Subject: Rotary vacuum unit for robot grippers

Hello,

We supply vacuum gripping kits to builders of packaging machines. On their robots the suction hose winds up when the gripper turns. We need a passive rotary feedthrough between the robot's last axis and the gripper: the gripper turns endlessly, up to 300 rpm, and the hose stands still. We expect to take 300 a year.

It must pass 60 m³/h of dusty air, from -980 mbar up to +3 bar for blow-off, at -25 to +80 °C. The payload is 2 kg on a 0.5 kg gripper, accelerated at 100 m/s² in any direction, with the centre of mass up to 80 mm under the gripper's face. The wrist drives the gripper with up to 5 Nm. The hose may tug with 50 N, and even a cold start may not drag on it with more than 1.5 Nm.

The robot plate is flat, 55 mm across, with four M4 threads 9 mm deep on a 46 mm circle. It can be reached only from below, and no screw may drop out. The body must stay flush with the plate. Fittings and grips may stand out within a 75 mm circle, and the hose connection to 70 mm from the axis. The hose is 25 mm inside. We also want a spare G1/8 port for a vacuum switch.

Our grippers have a collar for a 25.4 mm spigot, 13 mm long, under a flat face 42 mm across. Two opposite 3.8 mm pins sit 7.5 mm below that face. Operators change grippers by hand, without tools. Please keep the distance from plate to gripper face under 80 mm and the weight under 350 g.

We can pay up to €250 each. We know yours is a turning and milling shop: there is no budget for moulds or dies, and one fitter with hand tools and a small press should be able to assemble it.

Regards

## Design

**What pulls on it**

Straight down, 2.5 kg at 100 m/s² plus gravity gives 275 N. Sideways it is 250 N, 80 mm under the gripper's face, so 20 Nm there, reversed at every stroke. The moment grows on the way up to the robot plate, so every millimetre of height costs strength as well as reach.

The gripper has to hang on the part that turns. If that part is bolted straight to the wrist, payload and drive torque never pass through a bearing. The bearings then carry only the still housing and its hose.

**A slim shaft or a thick rotor**

The obvious rotor is a thick one, with four long screws running through it into the plate. On the 46 mm circle, 4.5 mm holes already reach 50.5 mm. Inside a flush 55 mm body that leaves 2.2 mm a side for the rotor's outer wall, the running gap and the housing. A G1/8 port can't be tapped in that.

I therefore take a 6.5 mm top disc on the robot plate and a slim hollow shaft below it, running on 25 mm bearings. The housing can then have an 8.5 mm wall round its air chamber.

Disc and shaft can't be one piece: the 25 mm bearings pass neither the disc nor the 25.4 mm spigot. In steel the disc would also be some 70 g heavier. So the disc is aluminium 7075 and only the shaft is steel.

Air enters the spigot through an 18.6 mm bore, 272 mm². At 60 m³/h that is 61 m/s, and this is the narrowest place. Above it the bore is 22 mm. Four windows of 6.5 x 18 mm, 432 mm² together, let the air into a 38 mm chamber. It leaves through the hose barb, whose tightest section is 319 mm².

The windows settle the shaft's material. Near their upper ends the side load has a lever of about 124 mm, so 31 Nm. Four posts between 22 and 24.4 mm diameter have a second moment of about 3,800 mm⁴, which gives 100 MPa nominal. Anodised 7075 bears only about that much in reversed bending, before the windows' edges raise it. Stainless 420 bar, bought hardened and tempered, yields at 600 MPa. I estimate 170 MPa at the edges, to be confirmed by a fatigue test.

The disc's hub pilots in the shaft's end, and four M4 screws of class 10.9 pull them together, reached through the spigot with a long key. At that joint the moment is 250 N x 143 mm = 36 Nm. The annular seat, 20.9 to 24.4 mm, starts to open below about 7 kN. Four screws at 3 Nm give 15 kN, say 12 kN after settling. Friction then holds 12 kN x 0.12 x 11.3 mm = 16 Nm against the 5 Nm asked.

**A still housing that is mostly plastic**

The sleeve is about 55 cm³. In aluminium it would weigh 149 g and push the unit over 350 g; in acetal it weighs 78 g. Moulding is ruled out, so it is turned from bar. A 65 mm band round its middle is milled away except for a 34 mm square pad for the hose barb.

The shaft could run directly in the acetal, but a 25 mm bore grows by about 0.16 mm between 20 and 80 °C. I use two bought 6705 bearings, 25 x 32 x 4 mm, and seat them in aluminium ends: a thrust washer above and a lower disc below. No bearing fit depends on plastic, except in hard frost, when the sleeve grips the ends' hubs. Their centres are 44.7 mm apart. A 50 N tug along the axis at the barb's end makes 3 Nm, or 67 N per bearing, against a rating of 1.1 kN.

The upper bearing locates the housing. The lower outer ring slides under a wave washer of 32 N, because the sleeve grows about 0.27 mm more than the shaft when hot. The housing, about 144 g, needs 14 N at 100 m/s². A 50 N tug down the axis, on top of that, exceeds the spring and takes up the bearing play, which I accept: the bearings carry the load, and the housing only moves away from the top disc.

Rubber lip seals drag after a cold night and dislike dusty air. I use turned rings of graphite-filled PTFE, each pressed onto the shaft by an O-ring. They sit inboard of the bearings, so dust stays out of the bearings and grease out of the air. Both run on 24.9 mm, so pressure doesn't push the housing along the shaft. One ring serves both ends, and one O-ring size serves both seals and the barb.

**Reaching screws above a housing**

The plate screws sit in the top disc, with the housing right under them. Four 4 mm ways run up through the housing on the same 46 mm circle. With the rotor turned to line up, a 2.5 mm key reaches each low-head screw. The heads can't pass the ways, so nothing drops out.

At the top of each way is a 7.4 mm well. A loose screw sinks into it by 8 mm, until its tip is 0.3 mm under the disc's face. The unit can be held flat on the plate and each screw run in by itself. The wells leave only 0.8 mm of wall to the outside. A sunk screw also locks the housing to the rotor until it is driven in.

**Locking the gripper by hand**

The pins enter two slots in the spigot, turn through 50° and drop into notches. A spring could hold them there. But 20 Nm of tilt, over 31.5 mm from one pin to the far edge of the clamped face, is about 630 N, and nobody pushes such a spring back by hand. A ring on an M30x1 thread does it with finger force.

The ring comes down 2.4 mm from its upper stop onto the gripper's face. One O-ring seals against that face. A second seals on the spigot and brakes the ring against working loose. Friction alone mustn't secure a load that is shaken at every stroke, so the ring also needs a catch that holds it tight and is freed by hand, which will cost some weight and perhaps height. Still to be worked out is how it grips the shaft at whatever angle the ring comes tight, since 0.1 mm in a gripper's height is 36° of turn, and how fingers free it. The model that follows has no such catch yet, and it can't be released until the catch is in. The ring is 42.5 mm across, which lets the screw key past by 0.3 mm, and three lugs reach out to 30 mm for the fingers.

**Putting it together**

The lower bearing is pressed down the shaft to its shoulder. The sleeve gets its O-rings, lower seal, barb and plug, then the lower disc and wave washer. The shaft goes in from below. The upper seal, upper bearing and thrust washer follow from above.

The top disc lies face down with its O-ring and plate screws in place. The housing is set on it and the four centre screws are tightened through the spigot. The locking ring comes last. It unscrews downward for new O-rings. Changing the PTFE seals means taking off the top disc and pressing the shaft out, with a new upper bearing.

**Check against the email**

- Flow, 60 m³/h: passes at 61 m/s in the narrowest section; pressure loss to be tested.
- -980 mbar to +3 bar, -25 to +80 °C: the spring allows for it; the fits don't yet. At -25 °C the lower bearing's seat loses 0.016 mm of play, and G7 may start with 0.009. The sleeve shrinks about 0.13 mm more than the ends' hubs, which have 0.1 mm play. Both plays must be opened; leakage to be tested.
- Payload and tilt: the joint under the disc holds, 12 kN against 7. So does the one on the plate: its four screws at 2 Nm give about 10 kN, against 38 Nm x 8 / 55 mm = 5.5 kN. The bayonet hooks are the weakest place: I estimate 340 MPa if one takes the whole 630 N, against 600 at yield. The spigot's wall is 3.4 mm thick for them, at the cost of air section; the 2.9 mm round a 19.6 mm bore would leave them at 400 MPa. More can't be had inward, as the centre screws' heads pass with 0.3 mm to spare. That load comes back at every stroke, so the hooks must still be cleared for fatigue before release. The shaft's web under the centre screws is also highly stressed, and its stress has yet to be worked out. Both to be tested.
- 5 Nm drive: the joint under the disc holds 16 Nm by friction; the pins in their notches are to be tested.
- 300 rpm: the lips rub at 0.4 m/s; wear to be tested.
- Drag under 1.5 Nm: I estimate 1.1 Nm at a -25 °C start; to be tested.
- 50 N hose tug: met for the bearings, 67 N against 1.1 kN, with the play noted above.
- Robot plate: met; the screws stand out 7.7 mm into 9 mm threads, are driven from below and stay captive.
- Flush 55 mm body: met. The pad's corners reach 32.3 mm from the axis, inside the 75 mm circle; the barb ends at 59.5 mm against 70.
- Hose and spare port: met. The G1/8 thread is cut in acetal, so fittings are limited to 2 Nm.
- Gripper fit and tool-free change: the fit is met, with slots 4 mm wide for 3.8 mm pins; the change by hand is missed until the ring's catch is worked out and tried.
- Plate to gripper face: met, 70.5 mm against 80.
- Weight: I budgeted 280 g; with the steel shaft the pieces add up to about 320 g, which leaves 30 g for the ring's catch. To be weighed with the catch in.
- No moulds or dies, one fitter: met; everything we make is cut from bar or tube.
- €250: not costed. That must be done for 300 a year before release, with the shaft's grinding and the anodising as bought-in work. Bar stock, one seal for both ends, shared O-rings and bought bearings serve it.

design.py (build123d, millimetres) builds the pieces and their assembly, and ends with product, the parts list, where each made piece names the folder of its shop programs. Its other words: bodies: what moves as one, the first standing still; joins: how the copies of a body hold; joints: a tree, each at 0 in the pose drawn; holds_by: the pair that keeps a setting, or hand, or load; flexible: thin and springy; stops: copies that meet at the end of a range; order: each copy with the way it comes from, and how far; show: about six seconds of the product at work; stands: false if it is held, hung or bolted down; mounted: what a wall, door or bench holds; comes_out: pulls right out; part_of: the larger machine; carries: the load of its use; yearly: how many are made in a year; spec: the ratings, loads, sizes and flows of such a product; tools: tool points with their payload.

FILE: design.py
"""Vacuum rotary unit, 55 x 83.5, 60 m3/h: a hollow rotor with a gripper bayonet turns endlessly in a sleeve that carries the suction hose."""
import math

from build123d import *


# Main sizes; heights count from the spigot's end
BODY_D = 55
LENGTH = 83.5
SEAT_Z = 13  # a locked gripper's face, 70.5 under the robot face
PORT_Z = 53
ROTOR_ANGLE = 15  # first screw, from the barb
RUNNING_GAP = 0.5  # under the top disc; tolerances take 0.3 at most, and the sleeve grows away from it
RIM_CHAMFER = 0.6
EDGE = 0.3
LEAD_IN = 0.5
SEAL_LEAD, SEAL_LEAD_RISE = 0.8, 0.3  # 20 degree lead-in for seals
DRILL_POINT = 140

# O-rings, NBR 70, greased
CORD = 1.5
GROOVE_W, GROOVE_DEPTH = 2, 1.2  # 20% squeeze

# Ball bearings 6705-2RS/C3: the upper one locates the housing, the lower one slides under a wave washer
BEARING_BORE, BEARING_OD, BEARING_W = 25, 32, 4
BEARING_INNER_D, BEARING_OUTER_D, BEARING_EDGE = 27, 30.3, 0.2  # the rings' facing edges, and their corners
BALL_CIRCLE, BALL_D, BALL_PLAY = 28.5, 2, 0.01
JOURNAL_D = BEARING_BORE + 0.01  # k5, ground: the inner rings turn under the hose's pull
BEARING_SEAT_D = BEARING_OD + 0.02  # G7, in aluminium at both ends: a sliding fit from -25 to 80 C
WAVE_OD, WAVE_ID, WAVE_T, WAVE_H, WAVES = 31.6, 28, 0.4, 1.6, 3  # 3 high when free; 32 N, 27 to 36 as the sleeve warms and cools

RING_D, RING_T, RING_ROUND = 42.5, 10.5, 1
LUGS, LUG_D, LUG_CIRCLE_R, LUG_BLEND = 3, 8, 26, 5.5
RING_ANGLE = 90  # first lug
RING_Z = 14.8  # its clamping face; 1.8 turns bring it down to SEAT_Z
RING_LIFT, RING_GAP = 0.6, 0.6  # travel up to the shaft's shoulder, and what is then left under the lower disc
RING_THREAD, RING_PITCH = 30, 1  # M30x1; three turns bear when locked, and strip at over 20 kN
RING_PLAY, RING_GROOVE_Z, RING_FLOOR = 0.1, 0.9, 4.1  # its bore slides and seals on the spigot, up to the floor that is its stop
RING_RELIEF_D, RING_RELIEF_W = 30.4, 1.6
FACE_GROOVE_D, FACE_GROOVE_DEPTH = 31, GROOVE_DEPTH  # inner wall, which holds the stretched O-ring; the ring draws the faces together

# Top disc; robot face: 4 x M4 on a 46 circle
TOP_DISC_T = 6.5
TOP_DISC_Z = LENGTH - TOP_DISC_T
BOLT_CIRCLE, SCREWS, SCREW_HOLE = 46, 4, 4.5
SCREW_D, SCREW_PITCH, SCREW_L, SCREW_OUT = 4, 0.7, 10, 7.7
SCREW_HEAD_D, LOW_HEAD_H, LOW_HEAD_KEY = 7, 2.8, 2.5  # DIN 7984: captive, and its key clears the locking ring
HEAD_BORE, HEAD_DEPTH = 7.4, TOP_DISC_T + SCREW_OUT - SCREW_L
POCKET_W, POCKET_ARC, POCKET_DEPTH = 6, 45, HEAD_DEPTH  # lightening, between the screws
BOSS_D, BOSS_H, BOSS_ROOT = BEARING_INNER_D, 1.3, 1.2  # seats on the shaft's end and stops the upper inner ring
PILOT_D, PILOT_PLAY = 20, 0.04
HUB_D = PILOT_D - PILOT_PLAY
HUB_L, HUB_ROOT, HUB_GROOVE_AT = 5, 0.4, 1.4  # under the boss
CENTRE_CIRCLE, CENTRE_SCREW_L = 11, 12  # 4 x M4 through the spigot: 12 kN stay after settling; the rated tilt needs 7, and friction carries 16 Nm
CENTRE_HOLE = 4.3  # close fit: the screws also clock the bayonet to the robot face
CENTRE_TAP_DEPTH, CENTRE_DRILL_DEPTH = 8.4, 9.6
SHAFT_TOP = TOP_DISC_Z - BOSS_H
UPPER_BEARING_Z = SHAFT_TOP - BEARING_W

# Both ends of the housing: thrust washer and lower disc are screwed to the sleeve, and each seats a bearing
KEY_WAY_D, KEY_WAY_ANGLE = 4, 45  # four ways through the housing; with the rotor turned on by 30 degrees a key reaches each flange screw
WELL_D, WELL_SPARE = HEAD_BORE, 0.3  # a well over each key way takes the screw's head until its tip is under the robot face, so each goes in and out by itself
WELL_Z = TOP_DISC_Z + HEAD_DEPTH - LOW_HEAD_H - SCREW_OUT - WELL_SPARE
END_POCKET_D, END_HUB_PLAY, END_HUB_GAP = 35, 0.1, 0.1  # their hubs pilot in the sleeve and shut in the seal rings
END_HUB_D = END_POCKET_D - END_HUB_PLAY
END_LIP = 0.8
END_SCREW_D, END_SCREW_PITCH, END_SCREW_L, END_SCREW_HEAD, END_SCREW_KEY = 3, 1.34, 10, 5.6, 2  # thread-forming, 0.6 Nm
END_SCREW_ANGLE, END_SCREW_HOLE, END_SCREW_SUNK = 25, 3.4, 0.1
END_PILOT_D, END_PILOT_DEPTH = 2.4, 8.4
END_SINK_D = END_SCREW_HEAD + 2 * END_SCREW_SUNK

# Lower disc
LOWER_DISC_Z = RING_Z + RING_T + RING_LIFT + RING_GAP
LOWER_DISC_T = 3.2
LOWER_BEARING_Z = LOWER_DISC_Z + LEAD_IN
SPRING_SEAT_Z = LOWER_BEARING_Z + BEARING_W + WAVE_H
SPRING_SEAT_BORE = 27.5  # a lip between wave washer and seal ring
LOWER_DISC_H = SPRING_SEAT_Z + END_LIP - LOWER_DISC_Z
LOWER_SEAL_Z = SPRING_SEAT_Z + END_LIP

# Thrust washer: only its rim stands out of the sleeve
WASHER_TOP = TOP_DISC_Z - RUNNING_GAP
WASHER_T, WASHER_SEAM = 0.8, 0.1
WASHER_BODY_D, WASHER_BODY_T, WASHER_BODY_PLAY = 52, 2.6, 0.3
WASHER_LIP = WASHER_TOP - SHAFT_TOP  # over the upper outer ring
WASHER_H = WASHER_TOP - UPPER_BEARING_Z - END_HUB_GAP

# Sleeve
SLEEVE_Z0 = LOWER_DISC_Z + LOWER_DISC_T
SLEEVE_Z1 = WASHER_TOP - WASHER_T - WASHER_SEAM
RECESS_Z = WASHER_TOP - WASHER_BODY_T
PAD, BAND_D, BAND_ROUND, BAND_ROOT = 34, 65, 4, 0.8  # the square pad is what stays of a turned band
LAND_D, LAND_W = 25.6, 1.5
CHAMBER_D = 38  # 385 mm2 round the shaft
BARB_THREAD, BARB_PITCH = 25, 1.5  # M25x1.5; 3.5 turns bear 1.1 kN, and strip at 8
BARB_GLAND_D = 30
PLUG_THREAD, PLUG_PITCH = 9.728, 0.907  # G1/8, ISO 228, tapped in the wall; 2 Nm give 1 kN, and it strips at 4
SPOT_FACE_D, SPOT_FACE_DEPTH = 15, 0.9  # ISO 1179-1, narrow
PORT_FACE_R = BODY_D / 2 - SPOT_FACE_DEPTH

# Seal rings: PTFE lips that an O-ring presses onto the shaft; they lift out when the housing's ends are unscrewed
SEAL_FLANGE_T, SEAL_FLANGE_PLAY = 1.5, 0.3
SEAL_FLANGE_D = END_POCKET_D - SEAL_FLANGE_PLAY
SEAL_D, SEAL_L = 27.2, 3.4
SEAL_LAND_D = 24.9  # on the shaft, ground; the lower bearing passes over it
SEAL_MOUTH_D = 25.7  # a cone under the flange, so that only the lip rubs
SEAL_RELIEF_D, SEAL_RELIEF = 29, 0.3  # clears the inner ring
GLAND_D = SEAL_D + 2 * GROOVE_DEPTH
SEAL_ROOM = SEAL_FLANGE_T + GROOVE_W + LAND_W
CHAMBER_Z0, CHAMBER_Z1 = LOWER_SEAL_Z + SEAL_ROOM, UPPER_BEARING_Z - SEAL_ROOM

SPIGOT_D = 25.4
SLOT_W, NOTCH_Z = 4, 5.5
BAYONET_TURN, ENTRY_FLARE = 50, 1  # tightening the ring drags the gripper toward the notches
RUN_Z0, RUN_Z1 = 6.9, 7.2  # the pins pass along the run clear of the released ring; it falls toward the notch, so a gripper that is clamped half-way can't turn out
RUN_L, RUN_FLOOR = 8.3, 7  # the run as seen along the notch
ENTRY_H = RUN_Z1 + SLOT_W / 2
SHAFT_BORE = 22  # 380 mm2
SPIGOT_BORE, BORE_RISE_L = 18.6, 3  # 272 mm2; the thicker wall carries the bayonet's hooks and the web, and the centre screws' heads just pass
THREAD_Z0 = RING_Z + RING_LIFT + RING_FLOOR
THREAD_L, THREAD_CHAMFER, THREAD_ROOT = 4.7, 0.7, 0.4
UNDERCUT_D, UNDERCUT_W = 24.7, 0.8  # for the wheel, at the lower bearing's shoulder
WAIST_D, WAIST_Z0, WAIST_Z1 = 24.4, 39, 65  # keeps the windows' edges off the seals
WINDOWS, WINDOW_W, WINDOW_H, WINDOW_Z = 4, 6.5, 18, 51  # 430 mm2
MOUTH_D = 20.9  # lead-in for the hub's O-ring; clears the hub's root
HUB_GAP = 0.3  # the disc seats on the shaft's end, not on the web
WEB_T = 4.5
WEB_Z1 = SHAFT_TOP - HUB_L - HUB_GAP
WEB_Z0 = WEB_Z1 - WEB_T

# Hose barb, for a hose of 25 inside; lengths count from the pad
BARB_D, BARB_L = 25, 32
BARB_COLLAR_D, BARB_COLLAR_T = 32, 4.5
BEADS = (11.5, 20.5)
BEAD_R, BEAD_ROOT = 1, 0.5
BARB_BORE, STUB_BORE, STUB_L = 22.5, 21, 9.5
KEY_AF, KEY_PILOT, KEY_Z0, KEY_Z1 = 19.1, 19.5, 3.5, 10.5  # socket for a 19 hexagon key, 319 mm2, to tighten it to 5 Nm
CHIP_GROOVE_W = 2  # under the socket
BARB_SHOULDER_D, BARB_SHOULDER_H = BARB_GLAND_D - 2 * GROOVE_W, 1  # the gland's inner wall, which holds the O-ring against the vacuum
BARB_RELIEF_D, BARB_RELIEF_W = 23, 2.3
BARB_THREAD_AT = BARB_SHOULDER_H + BARB_RELIEF_W

# Screw plug DIN 908 and its sealing ring
PLUG_COLLAR_D, PLUG_COLLAR_T, PLUG_KEY, PLUG_L = 14, 3, 5, 8
PLUG_NECK_D, PLUG_NECK_L = 8.3, 1.4
PLUG_RING_BORE, PLUG_RING_T = 10.2, 1

UP = (Align.CENTER, Align.CENTER, Align.MIN)
DOWN = (Align.CENTER, Align.CENTER, Align.MAX)


def half_section(outline):
    """The half section of a turned piece, from its corners as (diameter, z)."""
    with BuildSketch(Plane.XZ, mode=Mode.PRIVATE) as section:
        with BuildLine():
            Polyline([(d / 2, z) for d, z in outline], close=True)
        make_face()
    return section.sketch


def rims(part, d, z):
    """The circular edges of a diameter at a height."""
    return part.edges().filter_by(GeomType.CIRCLE).filter_by(lambda e: abs(2 * e.radius - d) < 1e-4 and abs(e.arc_center.Z - z) < 1e-4)


def drill_point(d):
    return d / 2 / math.tan(math.radians(DRILL_POINT / 2))


def key_ways():
    return PolarLocations(BOLT_CIRCLE / 2, SCREWS, KEY_WAY_ANGLE)


def end_screws():
    return PolarLocations(BOLT_CIRCLE / 2, SCREWS, END_SCREW_ANGLE)


def centre_screws():
    return PolarLocations(CENTRE_CIRCLE / 2, SCREWS)


def sleeve_bore(face, seal):
    """One end of the sleeve's bore, from a face inward: pocket for hub and seal flange, O-ring gland, land."""
    inward = math.copysign(1, seal - face)
    flange = seal + inward * SEAL_FLANGE_T
    gland = flange + inward * GROOVE_W
    return [(END_POCKET_D + 2 * LEAD_IN, face), (END_POCKET_D, face + inward * LEAD_IN), (END_POCKET_D, flange),
            (GLAND_D + 2 * EDGE, flange), (GLAND_D, flange + inward * EDGE), (GLAND_D, gland), (LAND_D, gland)]


SLEEVE_TOP, SLEEVE_BOTTOM = SLEEVE_Z1 - PORT_Z, SLEEVE_Z0 - PORT_Z
RECESS_D = WASHER_BODY_D + WASHER_BODY_PLAY
UPPER_BORE = [(RECESS_D + 2 * EDGE, SLEEVE_Z1), (RECESS_D, SLEEVE_Z1 - EDGE), (RECESS_D, RECESS_Z), *sleeve_bore(RECESS_Z, UPPER_BEARING_Z)]
LOWER_BORE = sleeve_bore(SLEEVE_Z0, LOWER_SEAL_Z)
FLANK_ANGLE = 2 * math.degrees(math.atan(PAD / BODY_D))  # where the pad's flanks leave the round


def make_sleeve():
    """Origin where the two ports' axes cross; the barb's port faces +X, the plug's -Y."""
    r = BODY_D / 2
    flank = Vector(r, 0).rotate(Axis.Z, FLANK_ANGLE)
    with BuildPart() as sleeve:
        with BuildSketch(Plane.XZ) as blank:
            with Locations((0, SLEEVE_BOTTOM)):
                Rectangle(r, SLEEVE_TOP - SLEEVE_BOTTOM, align=Align.MIN)
            Rectangle(BAND_D / 2, PAD, align=(Align.MIN, Align.CENTER))
            fillet(blank.vertices().group_by(Axis.X)[-1], BAND_ROUND)
            fillet(blank.vertices().filter_by(lambda v: abs(v.X - r) < 1e-4 and abs(v.Y) < PAD / 2 + 1e-4), BAND_ROOT)
            chamfer(blank.vertices().filter_by(lambda v: abs(v.X - r) < 1e-4 and abs(v.Y) > PAD / 2 + 2 * BAND_ROOT), EDGE)
        revolve(axis=Axis.Z)
        with BuildSketch():
            with BuildLine():
                Polyline((flank.X, -flank.Y), (r, -PAD / 2), (r, PAD / 2), (flank.X, flank.Y))
                ThreePointArc((flank.X, flank.Y), (-r, 0), (flank.X, -flank.Y))
            make_face()
        extrude(amount=LENGTH / 2, both=True, mode=Mode.INTERSECT)
        revolve(half_section([(d, z - PORT_Z) for d, z in [(0, SLEEVE_Z1), *UPPER_BORE, *LOWER_BORE[::-1], (0, SLEEVE_Z0)]]), Axis.Z, mode=Mode.SUBTRACT)
        with Locations((0, 0, CHAMBER_Z0 - PORT_Z)):
            Cylinder(CHAMBER_D / 2, CHAMBER_Z1 - CHAMBER_Z0, align=UP, mode=Mode.SUBTRACT)
        with key_ways():
            Hole(KEY_WAY_D / 2)
            with Locations((0, 0, WELL_Z - PORT_Z)):
                Cylinder(WELL_D / 2, SLEEVE_Z1 - WELL_Z, align=UP, mode=Mode.SUBTRACT)
        for face, way in ((RECESS_Z, -1), (SLEEVE_Z0, 1)):
            with end_screws(), Locations(Plane((0, 0, face - PORT_Z), z_dir=(0, 0, way))):
                Cylinder(END_PILOT_D / 2, END_PILOT_DEPTH, align=UP, mode=Mode.SUBTRACT)
                with Locations((0, 0, END_PILOT_DEPTH)):
                    Cone(END_PILOT_D / 2, 0, drill_point(END_PILOT_D), align=UP, mode=Mode.SUBTRACT)
        with Locations(Plane.YZ.offset(r)):
            Cylinder(BARB_GLAND_D / 2, GROOVE_DEPTH, align=DOWN, mode=Mode.SUBTRACT)
            Cylinder(BARB_THREAD / 2, r, align=DOWN, mode=Mode.SUBTRACT)
        with Locations(Plane.YZ.offset(r - GROOVE_DEPTH)):
            Cone(BARB_THREAD / 2 - EDGE, BARB_THREAD / 2 + EDGE, 2 * EDGE, align=DOWN, mode=Mode.SUBTRACT)
        with Locations(Plane.XZ.offset(PORT_FACE_R)):
            Cylinder(SPOT_FACE_D / 2, 2 * SPOT_FACE_DEPTH, align=UP, mode=Mode.SUBTRACT)
            Cylinder(PLUG_THREAD / 2, PORT_FACE_R, align=DOWN, mode=Mode.SUBTRACT)
            Cone(PLUG_THREAD / 2 - EDGE, PLUG_THREAD / 2 + EDGE, 2 * EDGE, align=DOWN, mode=Mode.SUBTRACT)
    return sleeve.part


THREAD_Z1, THREAD_END_D = THREAD_Z0 + THREAD_L, RING_THREAD - 2 * THREAD_CHAMFER
SHAFT_NOSE = [(JOURNAL_D - 2 * SEAL_LEAD_RISE, SHAFT_TOP), (JOURNAL_D, SHAFT_TOP - SEAL_LEAD)]
SHAFT_MIDDLE = [  # between the bearing seats: seal land, waist, seal land
    (JOURNAL_D, UPPER_BEARING_Z), (SEAL_LAND_D, UPPER_BEARING_Z - EDGE), (SEAL_LAND_D, WAIST_Z1 + SEAL_LEAD), (WAIST_D, WAIST_Z1),
    (WAIST_D, WAIST_Z0), (SEAL_LAND_D, WAIST_Z0 - SEAL_LEAD), (SEAL_LAND_D, LOWER_BEARING_Z + BEARING_W + EDGE), (JOURNAL_D, LOWER_BEARING_Z + BEARING_W)]
SHAFT_NECK = [  # the lower inner ring's shoulder, down to the thread
    (JOURNAL_D, LOWER_BEARING_Z), (BEARING_INNER_D, LOWER_BEARING_Z), (BEARING_INNER_D, THREAD_Z1), (THREAD_END_D, THREAD_Z1), (RING_THREAD, THREAD_Z1 - THREAD_CHAMFER)]
SHAFT_LOWER = [  # from the spigot's end up to the thread, whose end face stops the locking ring
    (SPIGOT_D - 2 * LEAD_IN, 0), (SPIGOT_D, LEAD_IN), (SPIGOT_D, THREAD_Z0), (THREAD_END_D, THREAD_Z0), (RING_THREAD, THREAD_Z0 + THREAD_CHAMFER)]
SHAFT_POCKET = [(MOUTH_D, SHAFT_TOP), (PILOT_D, SHAFT_TOP - SEAL_LEAD - EDGE), (PILOT_D, WEB_Z1)]
SHAFT_PASSAGE = [(SPIGOT_BORE + 2 * EDGE, 0), (SPIGOT_BORE, EDGE), (SPIGOT_BORE, SEAT_Z - BORE_RISE_L / 2), (SHAFT_BORE, SEAT_Z + BORE_RISE_L / 2),
                 (SHAFT_BORE, WEB_Z0 - BORE_RISE_L - 1), (SPIGOT_BORE, WEB_Z0 - 1), (SPIGOT_BORE, WEB_Z0)]


def make_shaft():
    """Origin at the spigot's end; the bayonet's notches face -Y and +Y."""
    with BuildPart() as shaft:
        revolve(half_section([*SHAFT_NOSE, *SHAFT_MIDDLE, *SHAFT_NECK, *SHAFT_LOWER[::-1], *SHAFT_PASSAGE, (0, WEB_Z0), (0, WEB_Z1), *SHAFT_POCKET[::-1]]), Axis.Z)
        fillet(rims(shaft, SPIGOT_D, THREAD_Z0), THREAD_ROOT)
        with BuildSketch(Plane.XY.offset(LOWER_BEARING_Z)):
            Circle(BEARING_INNER_D / 2)
            Circle(UNDERCUT_D / 2, mode=Mode.SUBTRACT)
        extrude(amount=UNDERCUT_W, mode=Mode.SUBTRACT)
        with BuildSketch(*[Plane.XZ.rotated((0, 0, k * 360 / WINDOWS)) for k in range(WINDOWS)]):
            with Locations((0, WINDOW_Z)):
                SlotOverall(WINDOW_H, WINDOW_W, rotation=90)
        extrude(amount=BEARING_BORE, mode=Mode.SUBTRACT)
        # bayonet: the entries, then run and notch
        with BuildSketch(Plane.XZ.rotated((0, 0, BAYONET_TURN))):
            Rectangle(SLOT_W, ENTRY_H, align=(Align.CENTER, Align.MIN))
            Trapezoid(SLOT_W + 2 * ENTRY_FLARE, ENTRY_FLARE, 45, align=(Align.CENTER, Align.MIN))
        extrude(amount=SPIGOT_D, both=True, mode=Mode.SUBTRACT)
        with BuildSketch(*[Plane.XZ.rotated((0, 0, turn)).offset(RUN_FLOOR) for turn in (0, 180)]):
            SlotCenterPoint((RUN_L / 2, (RUN_Z0 + RUN_Z1) / 2), (RUN_L, RUN_Z1), SLOT_W)
            SlotCenterPoint((0, (RUN_Z0 + NOTCH_Z) / 2), (0, NOTCH_Z), SLOT_W)
        extrude(amount=SPIGOT_D / 2, mode=Mode.SUBTRACT)
        with Locations((0, 0, WEB_Z1)), centre_screws():
            Cylinder(CENTRE_HOLE / 2, WEB_T, align=DOWN, mode=Mode.SUBTRACT)
    return shaft.part


HUB_END = BOSS_H + HUB_L
HUB_GROOVE_D = PILOT_D - 2 * GROOVE_DEPTH
CENTRE_DRILL = SCREW_D - SCREW_PITCH
POCKET_START = (360 / SCREWS - POCKET_ARC) / 2


def make_top_disc():
    """Origin in the middle of the underside; the hub points down."""
    with BuildPart() as disc:
        Cylinder(BODY_D / 2, TOP_DISC_T, align=UP)
        chamfer(rims(disc, BODY_D, TOP_DISC_T), RIM_CHAMFER)
        chamfer(rims(disc, BODY_D, 0), EDGE)
        Cylinder(BOSS_D / 2, BOSS_H, align=DOWN)
        fillet(rims(disc, BOSS_D, 0), BOSS_ROOT)
        Cylinder(HUB_D / 2, HUB_END, align=DOWN)
        fillet(rims(disc, HUB_D, -BOSS_H), HUB_ROOT)
        chamfer(rims(disc, HUB_D, -HUB_END), LEAD_IN)
        with BuildSketch():
            with BuildLine(mode=Mode.PRIVATE) as middle:
                CenterArc((0, 0), BOLT_CIRCLE / 2, POCKET_START, POCKET_ARC)
            with PolarLocations(0, SCREWS):
                SlotArc(middle.edge(), POCKET_W)
        extrude(amount=POCKET_DEPTH, mode=Mode.SUBTRACT)
        with BuildSketch(Plane.XY.offset(-BOSS_H - HUB_GROOVE_AT)):
            Circle(PILOT_D / 2)
            Circle(HUB_GROOVE_D / 2, mode=Mode.SUBTRACT)
        extrude(amount=-GROOVE_W, mode=Mode.SUBTRACT)
        with PolarLocations(BOLT_CIRCLE / 2, SCREWS):
            Cylinder(HEAD_BORE / 2, HEAD_DEPTH, align=UP, mode=Mode.SUBTRACT)
            Cylinder(SCREW_HOLE / 2, TOP_DISC_T, align=UP, mode=Mode.SUBTRACT)
        with Locations((0, 0, -HUB_END)), centre_screws():
            Cylinder(SCREW_D / 2, CENTRE_TAP_DEPTH, align=UP, mode=Mode.SUBTRACT)
            Cylinder(CENTRE_DRILL / 2, CENTRE_DRILL_DEPTH, align=UP, mode=Mode.SUBTRACT)
            with Locations((0, 0, CENTRE_DRILL_DEPTH)):
                Cone(CENTRE_DRILL / 2, 0, drill_point(CENTRE_DRILL), align=UP, mode=Mode.SUBTRACT)
        chamfer(rims(disc, SCREW_D, -HUB_END), EDGE)
    return disc.part


def make_lower_disc():
    """Origin in the middle of the underside."""
    with BuildPart() as disc:
        Cylinder(BODY_D / 2, LOWER_DISC_T, align=UP)
        chamfer(rims(disc, BODY_D, LOWER_DISC_T), RIM_CHAMFER)
        chamfer(rims(disc, BODY_D, 0), EDGE)
        Cylinder(END_HUB_D / 2, LOWER_DISC_H, align=UP)
        Hole(SPRING_SEAT_BORE / 2)
        Cylinder(BEARING_SEAT_D / 2, SPRING_SEAT_Z - LOWER_DISC_Z, align=UP, mode=Mode.SUBTRACT)
        chamfer(rims(disc, BEARING_SEAT_D, 0) + rims(disc, END_HUB_D, LOWER_DISC_H), EDGE)
        with key_ways():
            Hole(KEY_WAY_D / 2)
        with end_screws(), Locations(-Plane.XY):
            CounterSinkHole(END_SCREW_HOLE / 2, END_SINK_D / 2, counter_sink_angle=90)
    return disc.part


def make_thrust_washer():
    """Seats and locates the upper bearing, and keeps the loose flange screws in their disc. Origin in the middle of the top face."""
    with BuildPart() as washer:
        Cylinder(BODY_D / 2, WASHER_T, align=DOWN)
        Cylinder(WASHER_BODY_D / 2, WASHER_BODY_T, align=DOWN)
        Cylinder(END_HUB_D / 2, WASHER_H, align=DOWN)
        Hole(BEARING_OUTER_D / 2)
        with Locations((0, 0, -WASHER_LIP)):
            Cylinder(BEARING_SEAT_D / 2, BEARING_W, align=DOWN, mode=Mode.SUBTRACT)
        chamfer(rims(washer, BEARING_SEAT_D, -WASHER_H) + rims(washer, END_HUB_D, -WASHER_H) + rims(washer, WASHER_BODY_D, -WASHER_BODY_T), EDGE)
        with key_ways():
            CounterSinkHole(WELL_D / 2, WELL_D / 2 + EDGE, counter_sink_angle=90)
        with end_screws():
            CounterSinkHole(END_SCREW_HOLE / 2, END_SINK_D / 2, counter_sink_angle=90)
    return washer.part


RING_BORE = SPIGOT_D + RING_PLAY
RING_GROOVE_D = SPIGOT_D + 2 * GROOVE_DEPTH


def ring_outline():
    """The locking ring from above: a round with three finger lugs, the first along +X."""
    with BuildSketch(mode=Mode.PRIVATE) as outline:
        Circle(RING_D / 2)
        with PolarLocations(LUG_CIRCLE_R / 2, LUGS):
            SlotCenterToCenter(LUG_CIRCLE_R, LUG_D)
        fillet(outline.vertices().filter_by(lambda v: abs(math.hypot(v.X, v.Y) - RING_D / 2) < 1e-4), LUG_BLEND)
    return outline.sketch


def make_locking_ring():
    """Origin in the middle of the face that clamps the gripper."""
    with BuildPart() as ring:
        extrude(ring_outline(), RING_T)
        fillet(ring.edges().filter_by(Plane.XY), RING_ROUND)
        Hole(RING_BORE / 2)
        with Locations((0, 0, RING_FLOOR)):
            Cylinder(RING_THREAD / 2, RING_T, align=UP, mode=Mode.SUBTRACT)
            Cylinder(RING_RELIEF_D / 2, RING_RELIEF_W, align=UP, mode=Mode.SUBTRACT)
        with Locations((0, 0, RING_GROOVE_Z)):
            Cylinder(RING_GROOVE_D / 2, GROOVE_W, align=UP, mode=Mode.SUBTRACT)
        chamfer(rims(ring, RING_BORE, RING_FLOOR), LEAD_IN)
        chamfer(rims(ring, RING_THREAD, RING_T) + rims(ring, RING_BORE, 0), EDGE)
        with BuildSketch():
            Circle(FACE_GROOVE_D / 2 + GROOVE_W)
            Circle(FACE_GROOVE_D / 2, mode=Mode.SUBTRACT)
        extrude(amount=FACE_GROOVE_DEPTH, mode=Mode.SUBTRACT)
    return ring.part


def make_hose_barb():
    """Origin in the middle of the collar's sealing face; the hose end points to +Z."""
    with BuildPart() as barb:
        with BuildSketch(Plane.XZ) as section:
            with Locations((BARB_BORE / 2, 0)):
                Rectangle((BARB_D - BARB_BORE) / 2, BARB_L, align=Align.MIN)
                Rectangle((BARB_COLLAR_D - BARB_BORE) / 2, BARB_COLLAR_T, align=Align.MIN)
            with Locations([(BARB_D / 2, z) for z in BEADS]):
                Circle(BEAD_R)
            fillet(section.vertices().filter_by(lambda v: abs(v.X - BARB_D / 2) < 1e-4 and 0 < v.Y < BARB_L), BEAD_ROOT)
            chamfer(section.vertices().group_by(Axis.Y)[-1].sort_by(Axis.X)[-1], LEAD_IN)
            chamfer(section.vertices().group_by(Axis.X)[-1].sort_by(Axis.Y)[-1], EDGE)
        revolve(axis=Axis.Z)
        Cylinder(BARB_RELIEF_D / 2, 2 * KEY_Z0)
        Cylinder(BARB_SHOULDER_D / 2, BARB_SHOULDER_H, align=DOWN)
        chamfer(rims(barb, BARB_SHOULDER_D, -BARB_SHOULDER_H), EDGE)
        with Locations((0, 0, -BARB_THREAD_AT)):
            Cylinder(BARB_THREAD / 2, STUB_L - BARB_THREAD_AT, align=DOWN)
        with Locations((0, 0, KEY_Z1)):
            Cylinder(BARB_BORE / 2, KEY_Z1 - KEY_Z0, align=DOWN)
        Hole(KEY_PILOT / 2)
        chamfer(rims(barb, BARB_BORE, BARB_L), EDGE)
        chamfer(rims(barb, KEY_PILOT, KEY_Z1), LEAD_IN)
        with BuildSketch(Plane.XY.offset(KEY_Z0)):
            RegularPolygon(KEY_AF / 2, 6, major_radius=False)
        extrude(amount=KEY_Z1 - KEY_Z0, mode=Mode.SUBTRACT)
        with Locations((0, 0, KEY_Z0)):
            Cylinder(STUB_BORE / 2, KEY_Z0 + STUB_L, align=DOWN, mode=Mode.SUBTRACT)
            Cylinder(BARB_BORE / 2, CHIP_GROOVE_W, align=DOWN, mode=Mode.SUBTRACT)
        chamfer(rims(barb, BARB_THREAD, -STUB_L), (BARB_THREAD - BARB_RELIEF_D) / 2)
    return barb.part


def make_seal_ring():
    """Origin in the flange's back; the lip points to +Z."""
    with BuildPart() as seal:
        Cylinder(SEAL_FLANGE_D / 2, SEAL_FLANGE_T, align=UP)
        Cylinder(SEAL_D / 2, SEAL_L, align=UP)
        Hole(SEAL_LAND_D / 2)
        Cylinder(SEAL_RELIEF_D / 2, SEAL_RELIEF, align=UP, mode=Mode.SUBTRACT)
        with Locations((0, 0, SEAL_RELIEF)):
            Cone(SEAL_MOUTH_D / 2, SEAL_LAND_D / 2, SEAL_FLANGE_T - SEAL_RELIEF, align=UP, mode=Mode.SUBTRACT)
        chamfer(rims(seal, SEAL_LAND_D, SEAL_L) + rims(seal, SEAL_D, SEAL_L), EDGE)
    return seal.part


# Bought parts

def make_bearing_outer_ring():
    with BuildPart() as ring:
        Cylinder(BEARING_OD / 2, BEARING_W, align=UP)
        chamfer(ring.edges().filter_by(GeomType.CIRCLE), BEARING_EDGE)
        Hole(BEARING_OUTER_D / 2)
        with Locations((0, 0, BEARING_W / 2)):  # balls and cage between their seals
            Cylinder(BEARING_OUTER_D / 2, BEARING_W - 2 * BEARING_EDGE)
        Hole(BEARING_INNER_D / 2 + 0.05)
        with Locations((0, 0, BEARING_W / 2)):
            Torus(BALL_CIRCLE / 2, BALL_D / 2)
    return ring.part


def make_bearing_inner_ring():
    with BuildPart() as ring:
        Cylinder(BEARING_INNER_D / 2, BEARING_W, align=UP)
        Hole(BEARING_BORE / 2)
        chamfer(rims(ring, BEARING_BORE, 0) + rims(ring, BEARING_BORE, BEARING_W), BEARING_EDGE)
        with Locations((0, 0, BEARING_W / 2)):  # raceway
            Torus(BALL_CIRCLE / 2, BALL_D / 2 + BALL_PLAY, mode=Mode.SUBTRACT)
    return ring.part


def wave(d):
    """An edge of the wave washer's underside."""
    rise = (WAVE_H - WAVE_T) / 2
    turns = [math.radians(angle) for angle in range(0, 360, 10)]
    return Edge.make_spline([(d / 2 * math.cos(a), d / 2 * math.sin(a), rise + rise * math.cos(WAVES * a)) for a in turns], periodic=True)


def make_wave_washer():
    """At its working height."""
    with BuildPart() as washer:
        extrude(Face.make_surface_from_curves(wave(WAVE_ID), wave(WAVE_OD)), amount=WAVE_T, dir=(0, 0, 1))
    return washer.part


def make_o_ring(fitted_d):
    """fitted_d: the diameter of the cord's middle as it sits."""
    with BuildPart() as ring:
        Torus(fitted_d / 2, CORD / 2)
    return ring.part


def make_cap_screw(length, head_h, key):
    """M4, ISO 4762 or DIN 7984."""
    with BuildPart() as screw:
        Cylinder(SCREW_D / 2, length, align=DOWN)
        chamfer(rims(screw, SCREW_D, -length), 0.12 * SCREW_D)
        Cylinder(SCREW_HEAD_D / 2, head_h, align=UP)
        chamfer(rims(screw, SCREW_HEAD_D, head_h), 0.08 * SCREW_D)
        with BuildSketch(Plane.XY.offset(head_h)):
            RegularPolygon(key / 2, 6, major_radius=False)
        extrude(amount=-0.55 * SCREW_D, mode=Mode.SUBTRACT)
    return screw.part


END_HEAD_H = (END_SCREW_HEAD - END_SCREW_D) / 2


def make_end_screw():
    """Countersunk; origin in the middle of the head's top."""
    with BuildPart() as screw:
        Cylinder(END_SCREW_D / 2, END_SCREW_L, align=DOWN)
        chamfer(rims(screw, END_SCREW_D, -END_SCREW_L), LEAD_IN)
        Cone(END_SCREW_D / 2, END_SCREW_HEAD / 2, END_HEAD_H, align=DOWN)
        with BuildSketch():
            RegularPolygon(END_SCREW_KEY / 2, 6, major_radius=False)
        extrude(amount=-END_HEAD_H, mode=Mode.SUBTRACT)
    return screw.part


def make_plug():
    with BuildPart() as plug:
        Cylinder(PLUG_NECK_D / 2, PLUG_NECK_L, align=DOWN)
        with Locations((0, 0, -PLUG_NECK_L)):
            Cylinder(PLUG_THREAD / 2, PLUG_L - PLUG_NECK_L, align=DOWN)
        chamfer(rims(plug, PLUG_THREAD, -PLUG_L), 0.7 * PLUG_PITCH)
        Cylinder(PLUG_COLLAR_D / 2, PLUG_COLLAR_T, align=UP)
        chamfer(rims(plug, PLUG_COLLAR_D, PLUG_COLLAR_T), LEAD_IN)
        with BuildSketch(Plane.XY.offset(PLUG_COLLAR_T)):
            RegularPolygon(PLUG_KEY / 2, 6, major_radius=False)
        extrude(amount=-PLUG_KEY, mode=Mode.SUBTRACT)
        with Locations((0, 0, PLUG_COLLAR_T)):  # the socket's countersink
            Cone(0.4 * PLUG_KEY, 0.6 * PLUG_KEY, 0.6, align=DOWN, mode=Mode.SUBTRACT)
    return plug.part


def make_plug_ring():
    with BuildPart() as ring:
        Cylinder(PLUG_COLLAR_D / 2, PLUG_RING_T, align=UP)
        Hole(PLUG_RING_BORE / 2)
    return ring.part


if __name__ == "__main__":
    outer_ring, inner_ring, seal_ring = make_bearing_outer_ring(), make_bearing_inner_ring(), make_seal_ring()
    sleeve_o_ring, end_screw = make_o_ring(SEAL_D + GROOVE_DEPTH), make_end_screw()
    flange_screw = make_cap_screw(SCREW_L, LOW_HEAD_H, LOW_HEAD_KEY)
    centre_screw = make_cap_screw(CENTRE_SCREW_L, head_h=SCREW_D, key=3)
    over = Rot(180, 0, 0)
    lower_seal, upper_seal = Pos(0, 0, LOWER_SEAL_Z), Pos(0, 0, UPPER_BEARING_Z) * over
    in_gland = Pos(0, 0, SEAL_FLANGE_T + GROOVE_W / 2)
    barb_port = Pos(BODY_D / 2, 0, PORT_Z) * Rot(0, 90, 0)
    plug_port = Pos(0, -PORT_FACE_R, PORT_Z) * Rot(90, 0, 0)
    housing_ends = (Pos(0, 0, LOWER_DISC_Z + END_SCREW_SUNK) * over, Pos(0, 0, WASHER_TOP - END_SCREW_SUNK))
    rotor = Rot(0, 0, ROTOR_ANGLE)
    top = rotor * Pos(0, 0, TOP_DISC_Z)
    screw_seats = [top * place * Pos(0, 0, HEAD_DEPTH) * over for place in PolarLocations(BOLT_CIRCLE / 2, SCREWS)]
    assembly = Compound(children=[
        Pos(0, 0, PORT_Z) * make_sleeve(),  # Sleeve-1
        barb_port * make_hose_barb(),  # Hose barb-1
        plug_port * make_plug_ring(),  # Plug sealing ring-1
        plug_port * Pos(0, 0, PLUG_RING_T) * make_plug(),  # Screw plug-1
        lower_seal * seal_ring,  # Seal ring-1
        upper_seal * seal_ring,  # Seal ring-2
        lower_seal * in_gland * sleeve_o_ring,  # Sleeve O-ring-1
        upper_seal * in_gland * sleeve_o_ring,  # Sleeve O-ring-2
        barb_port * Pos(0, 0, -GROOVE_DEPTH / 2) * sleeve_o_ring,  # Sleeve O-ring-3
        *[Pos(0, 0, z) * outer_ring for z in (LOWER_BEARING_Z, UPPER_BEARING_Z)],  # Bearing outer ring
        *[Pos(0, 0, z) * inner_ring for z in (LOWER_BEARING_Z, UPPER_BEARING_Z)],  # Bearing inner ring
        Pos(0, 0, LOWER_BEARING_Z + BEARING_W) * make_wave_washer(),  # Wave washer-1
        Pos(0, 0, WASHER_TOP) * make_thrust_washer(),  # Thrust washer-1
        Pos(0, 0, LOWER_DISC_Z) * make_lower_disc(),  # Lower disc-1
        *[place * end * end_screw for end in housing_ends for place in end_screws()],  # End screw
        rotor * make_shaft(),  # Shaft-1
        top * make_top_disc(),  # Top disc-1
        top * Pos(0, 0, -BOSS_H - HUB_GROOVE_AT - GROOVE_W / 2) * make_o_ring(PILOT_D - GROOVE_DEPTH),  # Hub O-ring-1
        *[rotor * place * Pos(0, 0, WEB_Z0) * over * centre_screw for place in centre_screws()],  # Centre screw
        *[seat * flange_screw for seat in screw_seats[:-1]],  # Flange screw
        screw_seats[-1] * flange_screw,  # Yellow flange screw-1
        Pos(0, 0, RING_Z) * Rot(0, 0, RING_ANGLE) * make_locking_ring(),  # Locking ring-1
        Pos(0, 0, RING_Z + RING_GROOVE_Z + GROOVE_W / 2) * make_o_ring(SPIGOT_D + GROOVE_DEPTH),  # Collar O-ring-1
        Pos(0, 0, RING_Z + FACE_GROOVE_DEPTH - CORD / 2) * make_o_ring(FACE_GROOVE_D + CORD),  # Bayonet O-ring-1
    ])


def thread(male, d, pitch, start, end):
    return {"male": male, "d": d, "pitch": pitch, "from": list(start), "to": list(end)}


def o_ring(bore):
    return {"bought": f"ORING {bore}x{CORD}", "material": "rubber NBR", "finish": "black rubber"}


def numbered(name, first, count):
    return [f"{name}-{k}" for k in range(first, first + count)]


FLANGE_SCREWS = [*numbered("Flange screw", 1, SCREWS - 1), "Yellow flange screw-1"]
CENTRE_SCREWS = numbered("Centre screw", 1, SCREWS)
ANODISED = {"material": "aluminium 6061-T6", "finish": "aluminium"}
BEARING = {"bought": "ball bearing 6705-2RS/C3, 25 x 32 x 4, 1.1 kN", "material": "bearing steel 100Cr6", "finish": "bright steel"}
LOW_HEAD_SCREW = {"bought": "low head socket cap screw DIN 7984 M4x10, 8.8", "material": "bolt steel 23MnB4", "grams": 1.5, "hosted": True,
                  "threads": [thread(True, SCREW_D, SCREW_PITCH, (0, 0, 0), (0, 0, -SCREW_L))]}
RING_UP = 360 * RING_LIFT / RING_PITCH
RING_LOCKED = 360 * (SEAT_Z - RING_Z) / RING_PITCH
RING_OFF = 360 * (THREAD_Z0 - RING_T - RING_Z) / RING_PITCH  # without a gripper it unscrews, for new O-rings; until it is pulled off, their grip holds it
ABOVE, BELOW = [0, 0, 1], [0, 0, -1]

product = {
    "name": "Vacuum rotary unit 55 x 83.5, 60 m3/h, with gripper bayonet",
    "yearly": 300,
    "part_of": "robot wrist with a vacuum gripper",
    "stands": False,
    "mounted": ["Top disc-1", *FLANGE_SCREWS],  # the wrist carries and turns the rotor; the housing rides on it and only its hose keeps it still
    "pieces": {
        "Sleeve": {"folder": "sleeve", "material": "acetal (POM)", "finish": "#f1f1f1 plastic",
                   "threads": [thread(False, BARB_THREAD, BARB_PITCH, (BODY_D / 2 - GROOVE_DEPTH, 0, 0), (CHAMBER_D / 2, 0, 0)),
                               thread(False, PLUG_THREAD, PLUG_PITCH, (0, -PORT_FACE_R, 0), (0, -CHAMBER_D / 2, 0))]},
        "Hose barb": {"folder": "hose_barb", **ANODISED, "threads": [thread(True, BARB_THREAD, BARB_PITCH, (0, 0, -BARB_THREAD_AT), (0, 0, -STUB_L))]},
        "Seal ring": {"folder": "seal_ring", "material": "PTFE", "finish": "dark grey plastic", "flexible": True},  # graphite-filled, and only the lip flexes
        "Thrust washer": {"folder": "thrust_washer", **ANODISED},
        "Shaft": {"folder": "shaft", "material": "stainless steel 420", "finish": "#808285 stainless steel",  # 1.4021+QT800 bar, hardened and tempered as sold: yields at 600 MPa
                  "threads": [thread(True, RING_THREAD, RING_PITCH, (0, 0, THREAD_Z0), (0, 0, THREAD_Z1))]},
        "Top disc": {"folder": "top_disc", "material": "aluminium 7075-T6", "finish": "aluminium"},
        "Lower disc": {"folder": "lower_disc", **ANODISED},
        "Locking ring": {"folder": "locking_ring", **ANODISED, "threads": [thread(False, RING_THREAD, RING_PITCH, (0, 0, RING_FLOOR + RING_RELIEF_W), (0, 0, RING_T))]},
        "Bearing outer ring": {**BEARING, "grams": 4.7},  # balls, cage and seals are drawn with this ring
        "Bearing inner ring": {**BEARING, "grams": 2.4},
        "Wave washer": {"bought": "wave spring washer for bearing 6705, 31.6 x 28 x 0.4, 32 N", "material": "spring steel", "finish": "bright steel", "grams": 0.5, "flexible": True},
        "Sleeve O-ring": o_ring(27),
        "Hub O-ring": o_ring(17),
        "Collar O-ring": o_ring(25),
        "Bayonet O-ring": o_ring(30),
        "Centre screw": {"bought": "ISO4762 M4x12 10.9", "finish": "zinc steel"},  # 3 Nm with threadlocker; opened only to change the seals
        "End screw": {"bought": "countersunk thread-forming screw for plastics 3 x 10, A2", "material": "stainless steel 304", "finish": "stainless steel", "grams": 0.5,
                      "threads": [thread(True, END_SCREW_D, -END_SCREW_PITCH, (0, 0, -END_HEAD_H), (0, 0, -END_SCREW_L))]},
        "Flange screw": {**LOW_HEAD_SCREW, "finish": "zinc steel"},  # run in from its well, through the key way; 2 Nm, with threadlocker
        "Yellow flange screw": {**LOW_HEAD_SCREW, "finish": "#b3ac6b zinc steel"},
        "Screw plug": {"bought": "screw plug DIN908 G1/8, steel, hexagon socket 5", "material": "mild steel S235", "finish": "nickel", "grams": 7.1,
                       "threads": [thread(True, PLUG_THREAD, PLUG_PITCH, (0, 0, -PLUG_NECK_L), (0, 0, -PLUG_L))]},
        "Plug sealing ring": {"bought": "flat sealing ring 10.2 x 14 x 1, polyamide, for G1/8", "material": "PA6", "finish": "#c9bf9f plastic", "grams": 0.1},
    },
    "bodies": {
        "housing": ["Sleeve-1"],
        "rotor": ["Shaft-1", "Top disc-1", "Bearing inner ring-1", "Bearing inner ring-2", "Hub O-ring-1", *CENTRE_SCREWS, *FLANGE_SCREWS],
        "locking ring": ["Locking ring-1", "Collar O-ring-1", "Bayonet O-ring-1"],
    },
    "joins": [
        ["Bearing inner ring-1", "Shaft-1", "press"], ["Bearing inner ring-2", "Shaft-1", "press"],
        ["Bayonet O-ring-1", "Locking ring-1", "press"],
    ],
    "joints": [
        {"name": "spin", "type": "hinge", "on": "housing", "moves": "rotor", "at": [0, 0, PORT_Z], "axis": ABOVE},
        {"name": "lock", "type": "screw", "on": "rotor", "moves": "locking ring", "at": [0, 0, RING_Z], "axis": ABOVE, "pitch": RING_PITCH,
         "range": [RING_OFF, RING_UP], "comes_out": True, "holds_by": ["Collar O-ring-1", "Shaft-1"]},
    ],
    "stops": [{"joint": "lock", "at": RING_UP, "between": ["Locking ring-1", "Shaft-1"]}],
    # The unit is passive: no drives, cables or boards. The robot's last axis turns the rotor.
    "tools": [{"on": "Shaft-1", "at": [0, 0, SEAT_Z], "payload_kg": 2}],
    "carries": [{"on": ["Shaft-1"], "newtons": 275}],  # 2 kg and a 500 g gripper at 100 m/s2
    "order": [
        {"group": "spindle", "steps": [
            {"put": ["Shaft-1"]},
            {"put": ["Bearing outer ring-1", "Bearing inner ring-1"], "from": ABOVE, "travel": 55}]},
        {"group": "housing", "steps": [  # lower end up until the spindle is in; then it stands on the spigot
            {"put": ["Sleeve-1"]},
            {"put": ["Sleeve O-ring-2"], "from": ABOVE, "travel": 20},
            {"put": ["Sleeve O-ring-1"], "from": BELOW, "travel": 20},
            {"put": ["Seal ring-1"], "from": BELOW, "travel": 20},
            {"put": ["Sleeve O-ring-3"], "from": [1, 0, 0], "travel": 15},
            {"put": ["Hose barb-1"], "from": [1, 0, 0], "travel": 20},
            {"put": ["Plug sealing ring-1"], "from": [0, -1, 0], "travel": 15},
            {"put": ["Screw plug-1"], "from": [0, -1, 0], "travel": 20},
            {"put": ["Lower disc-1"], "from": BELOW, "travel": 15},
            {"put": numbered("End screw", 1, SCREWS), "from": BELOW, "travel": 20},
            {"put": ["Wave washer-1"], "from": BELOW, "travel": 15},
            {"put": ["@spindle"], "from": BELOW, "travel": 60},
            {"put": ["Seal ring-2"], "from": ABOVE, "travel": 20},  # lip first over the shaft's nose
            {"put": ["Bearing outer ring-2", "Bearing inner ring-2"], "from": ABOVE, "travel": 15},
            {"put": ["Thrust washer-1"], "from": ABOVE, "travel": 15},
            {"put": numbered("End screw", SCREWS + 1, SCREWS), "from": ABOVE, "travel": 20}]},
        {"group": "ring", "steps": [
            {"put": ["Locking ring-1"]},
            {"put": ["Collar O-ring-1"], "from": BELOW, "travel": 10},
            {"put": ["Bayonet O-ring-1"], "from": BELOW, "travel": 10}]},
        {"put": ["Top disc-1"]},  # robot face down in a nest, whose holes take the flange screws and hold the disc against turning
        {"put": ["Hub O-ring-1"], "from": BELOW, "travel": 20},
        {"put": FLANGE_SCREWS, "from": BELOW, "travel": 30},
        {"put": ["@housing"], "from": BELOW, "travel": 25},
        {"put": CENTRE_SCREWS, "from": BELOW, "travel": 85},
        {"put": ["@ring"], "from": BELOW, "travel": 35},
    ],
    "show": [
        {"move": {"lock": RING_LOCKED}, "seconds": 1.5},
        {"move": {"spin": 450}, "seconds": 1.8},
        {"move": {"spin": 0}, "seconds": 1.8},
        {"move": {"lock": 0}, "seconds": 1.2},
    ],
    "spec": {
        "size": [None, None, LENGTH + SCREW_OUT],
        "grams": 320,
        "mates": [["Top disc-1", "PCD 46"], ["Sleeve-1", "G1/8"]],
        "flows": [{"of": "air", "bar": 3, "in": [0, 0, SEAT_Z], "out": [BODY_D / 2 + BARB_L - 2, 0, PORT_Z], "bore": 18.5}],  # 270 mm2, shared by four windows; vacuum to -0.98 bar, 3 bar to blow off
        "loads": [{"on": "Shaft-1", "newtons": 250, "way": [1, 0, 0], "at": [0, 0, SEAT_Z - 80]},  # 2.5 kg at 100 m/s2, 80 under the seat
                  {"in": "Sleeve-1", "bar": 3}],
    },
}
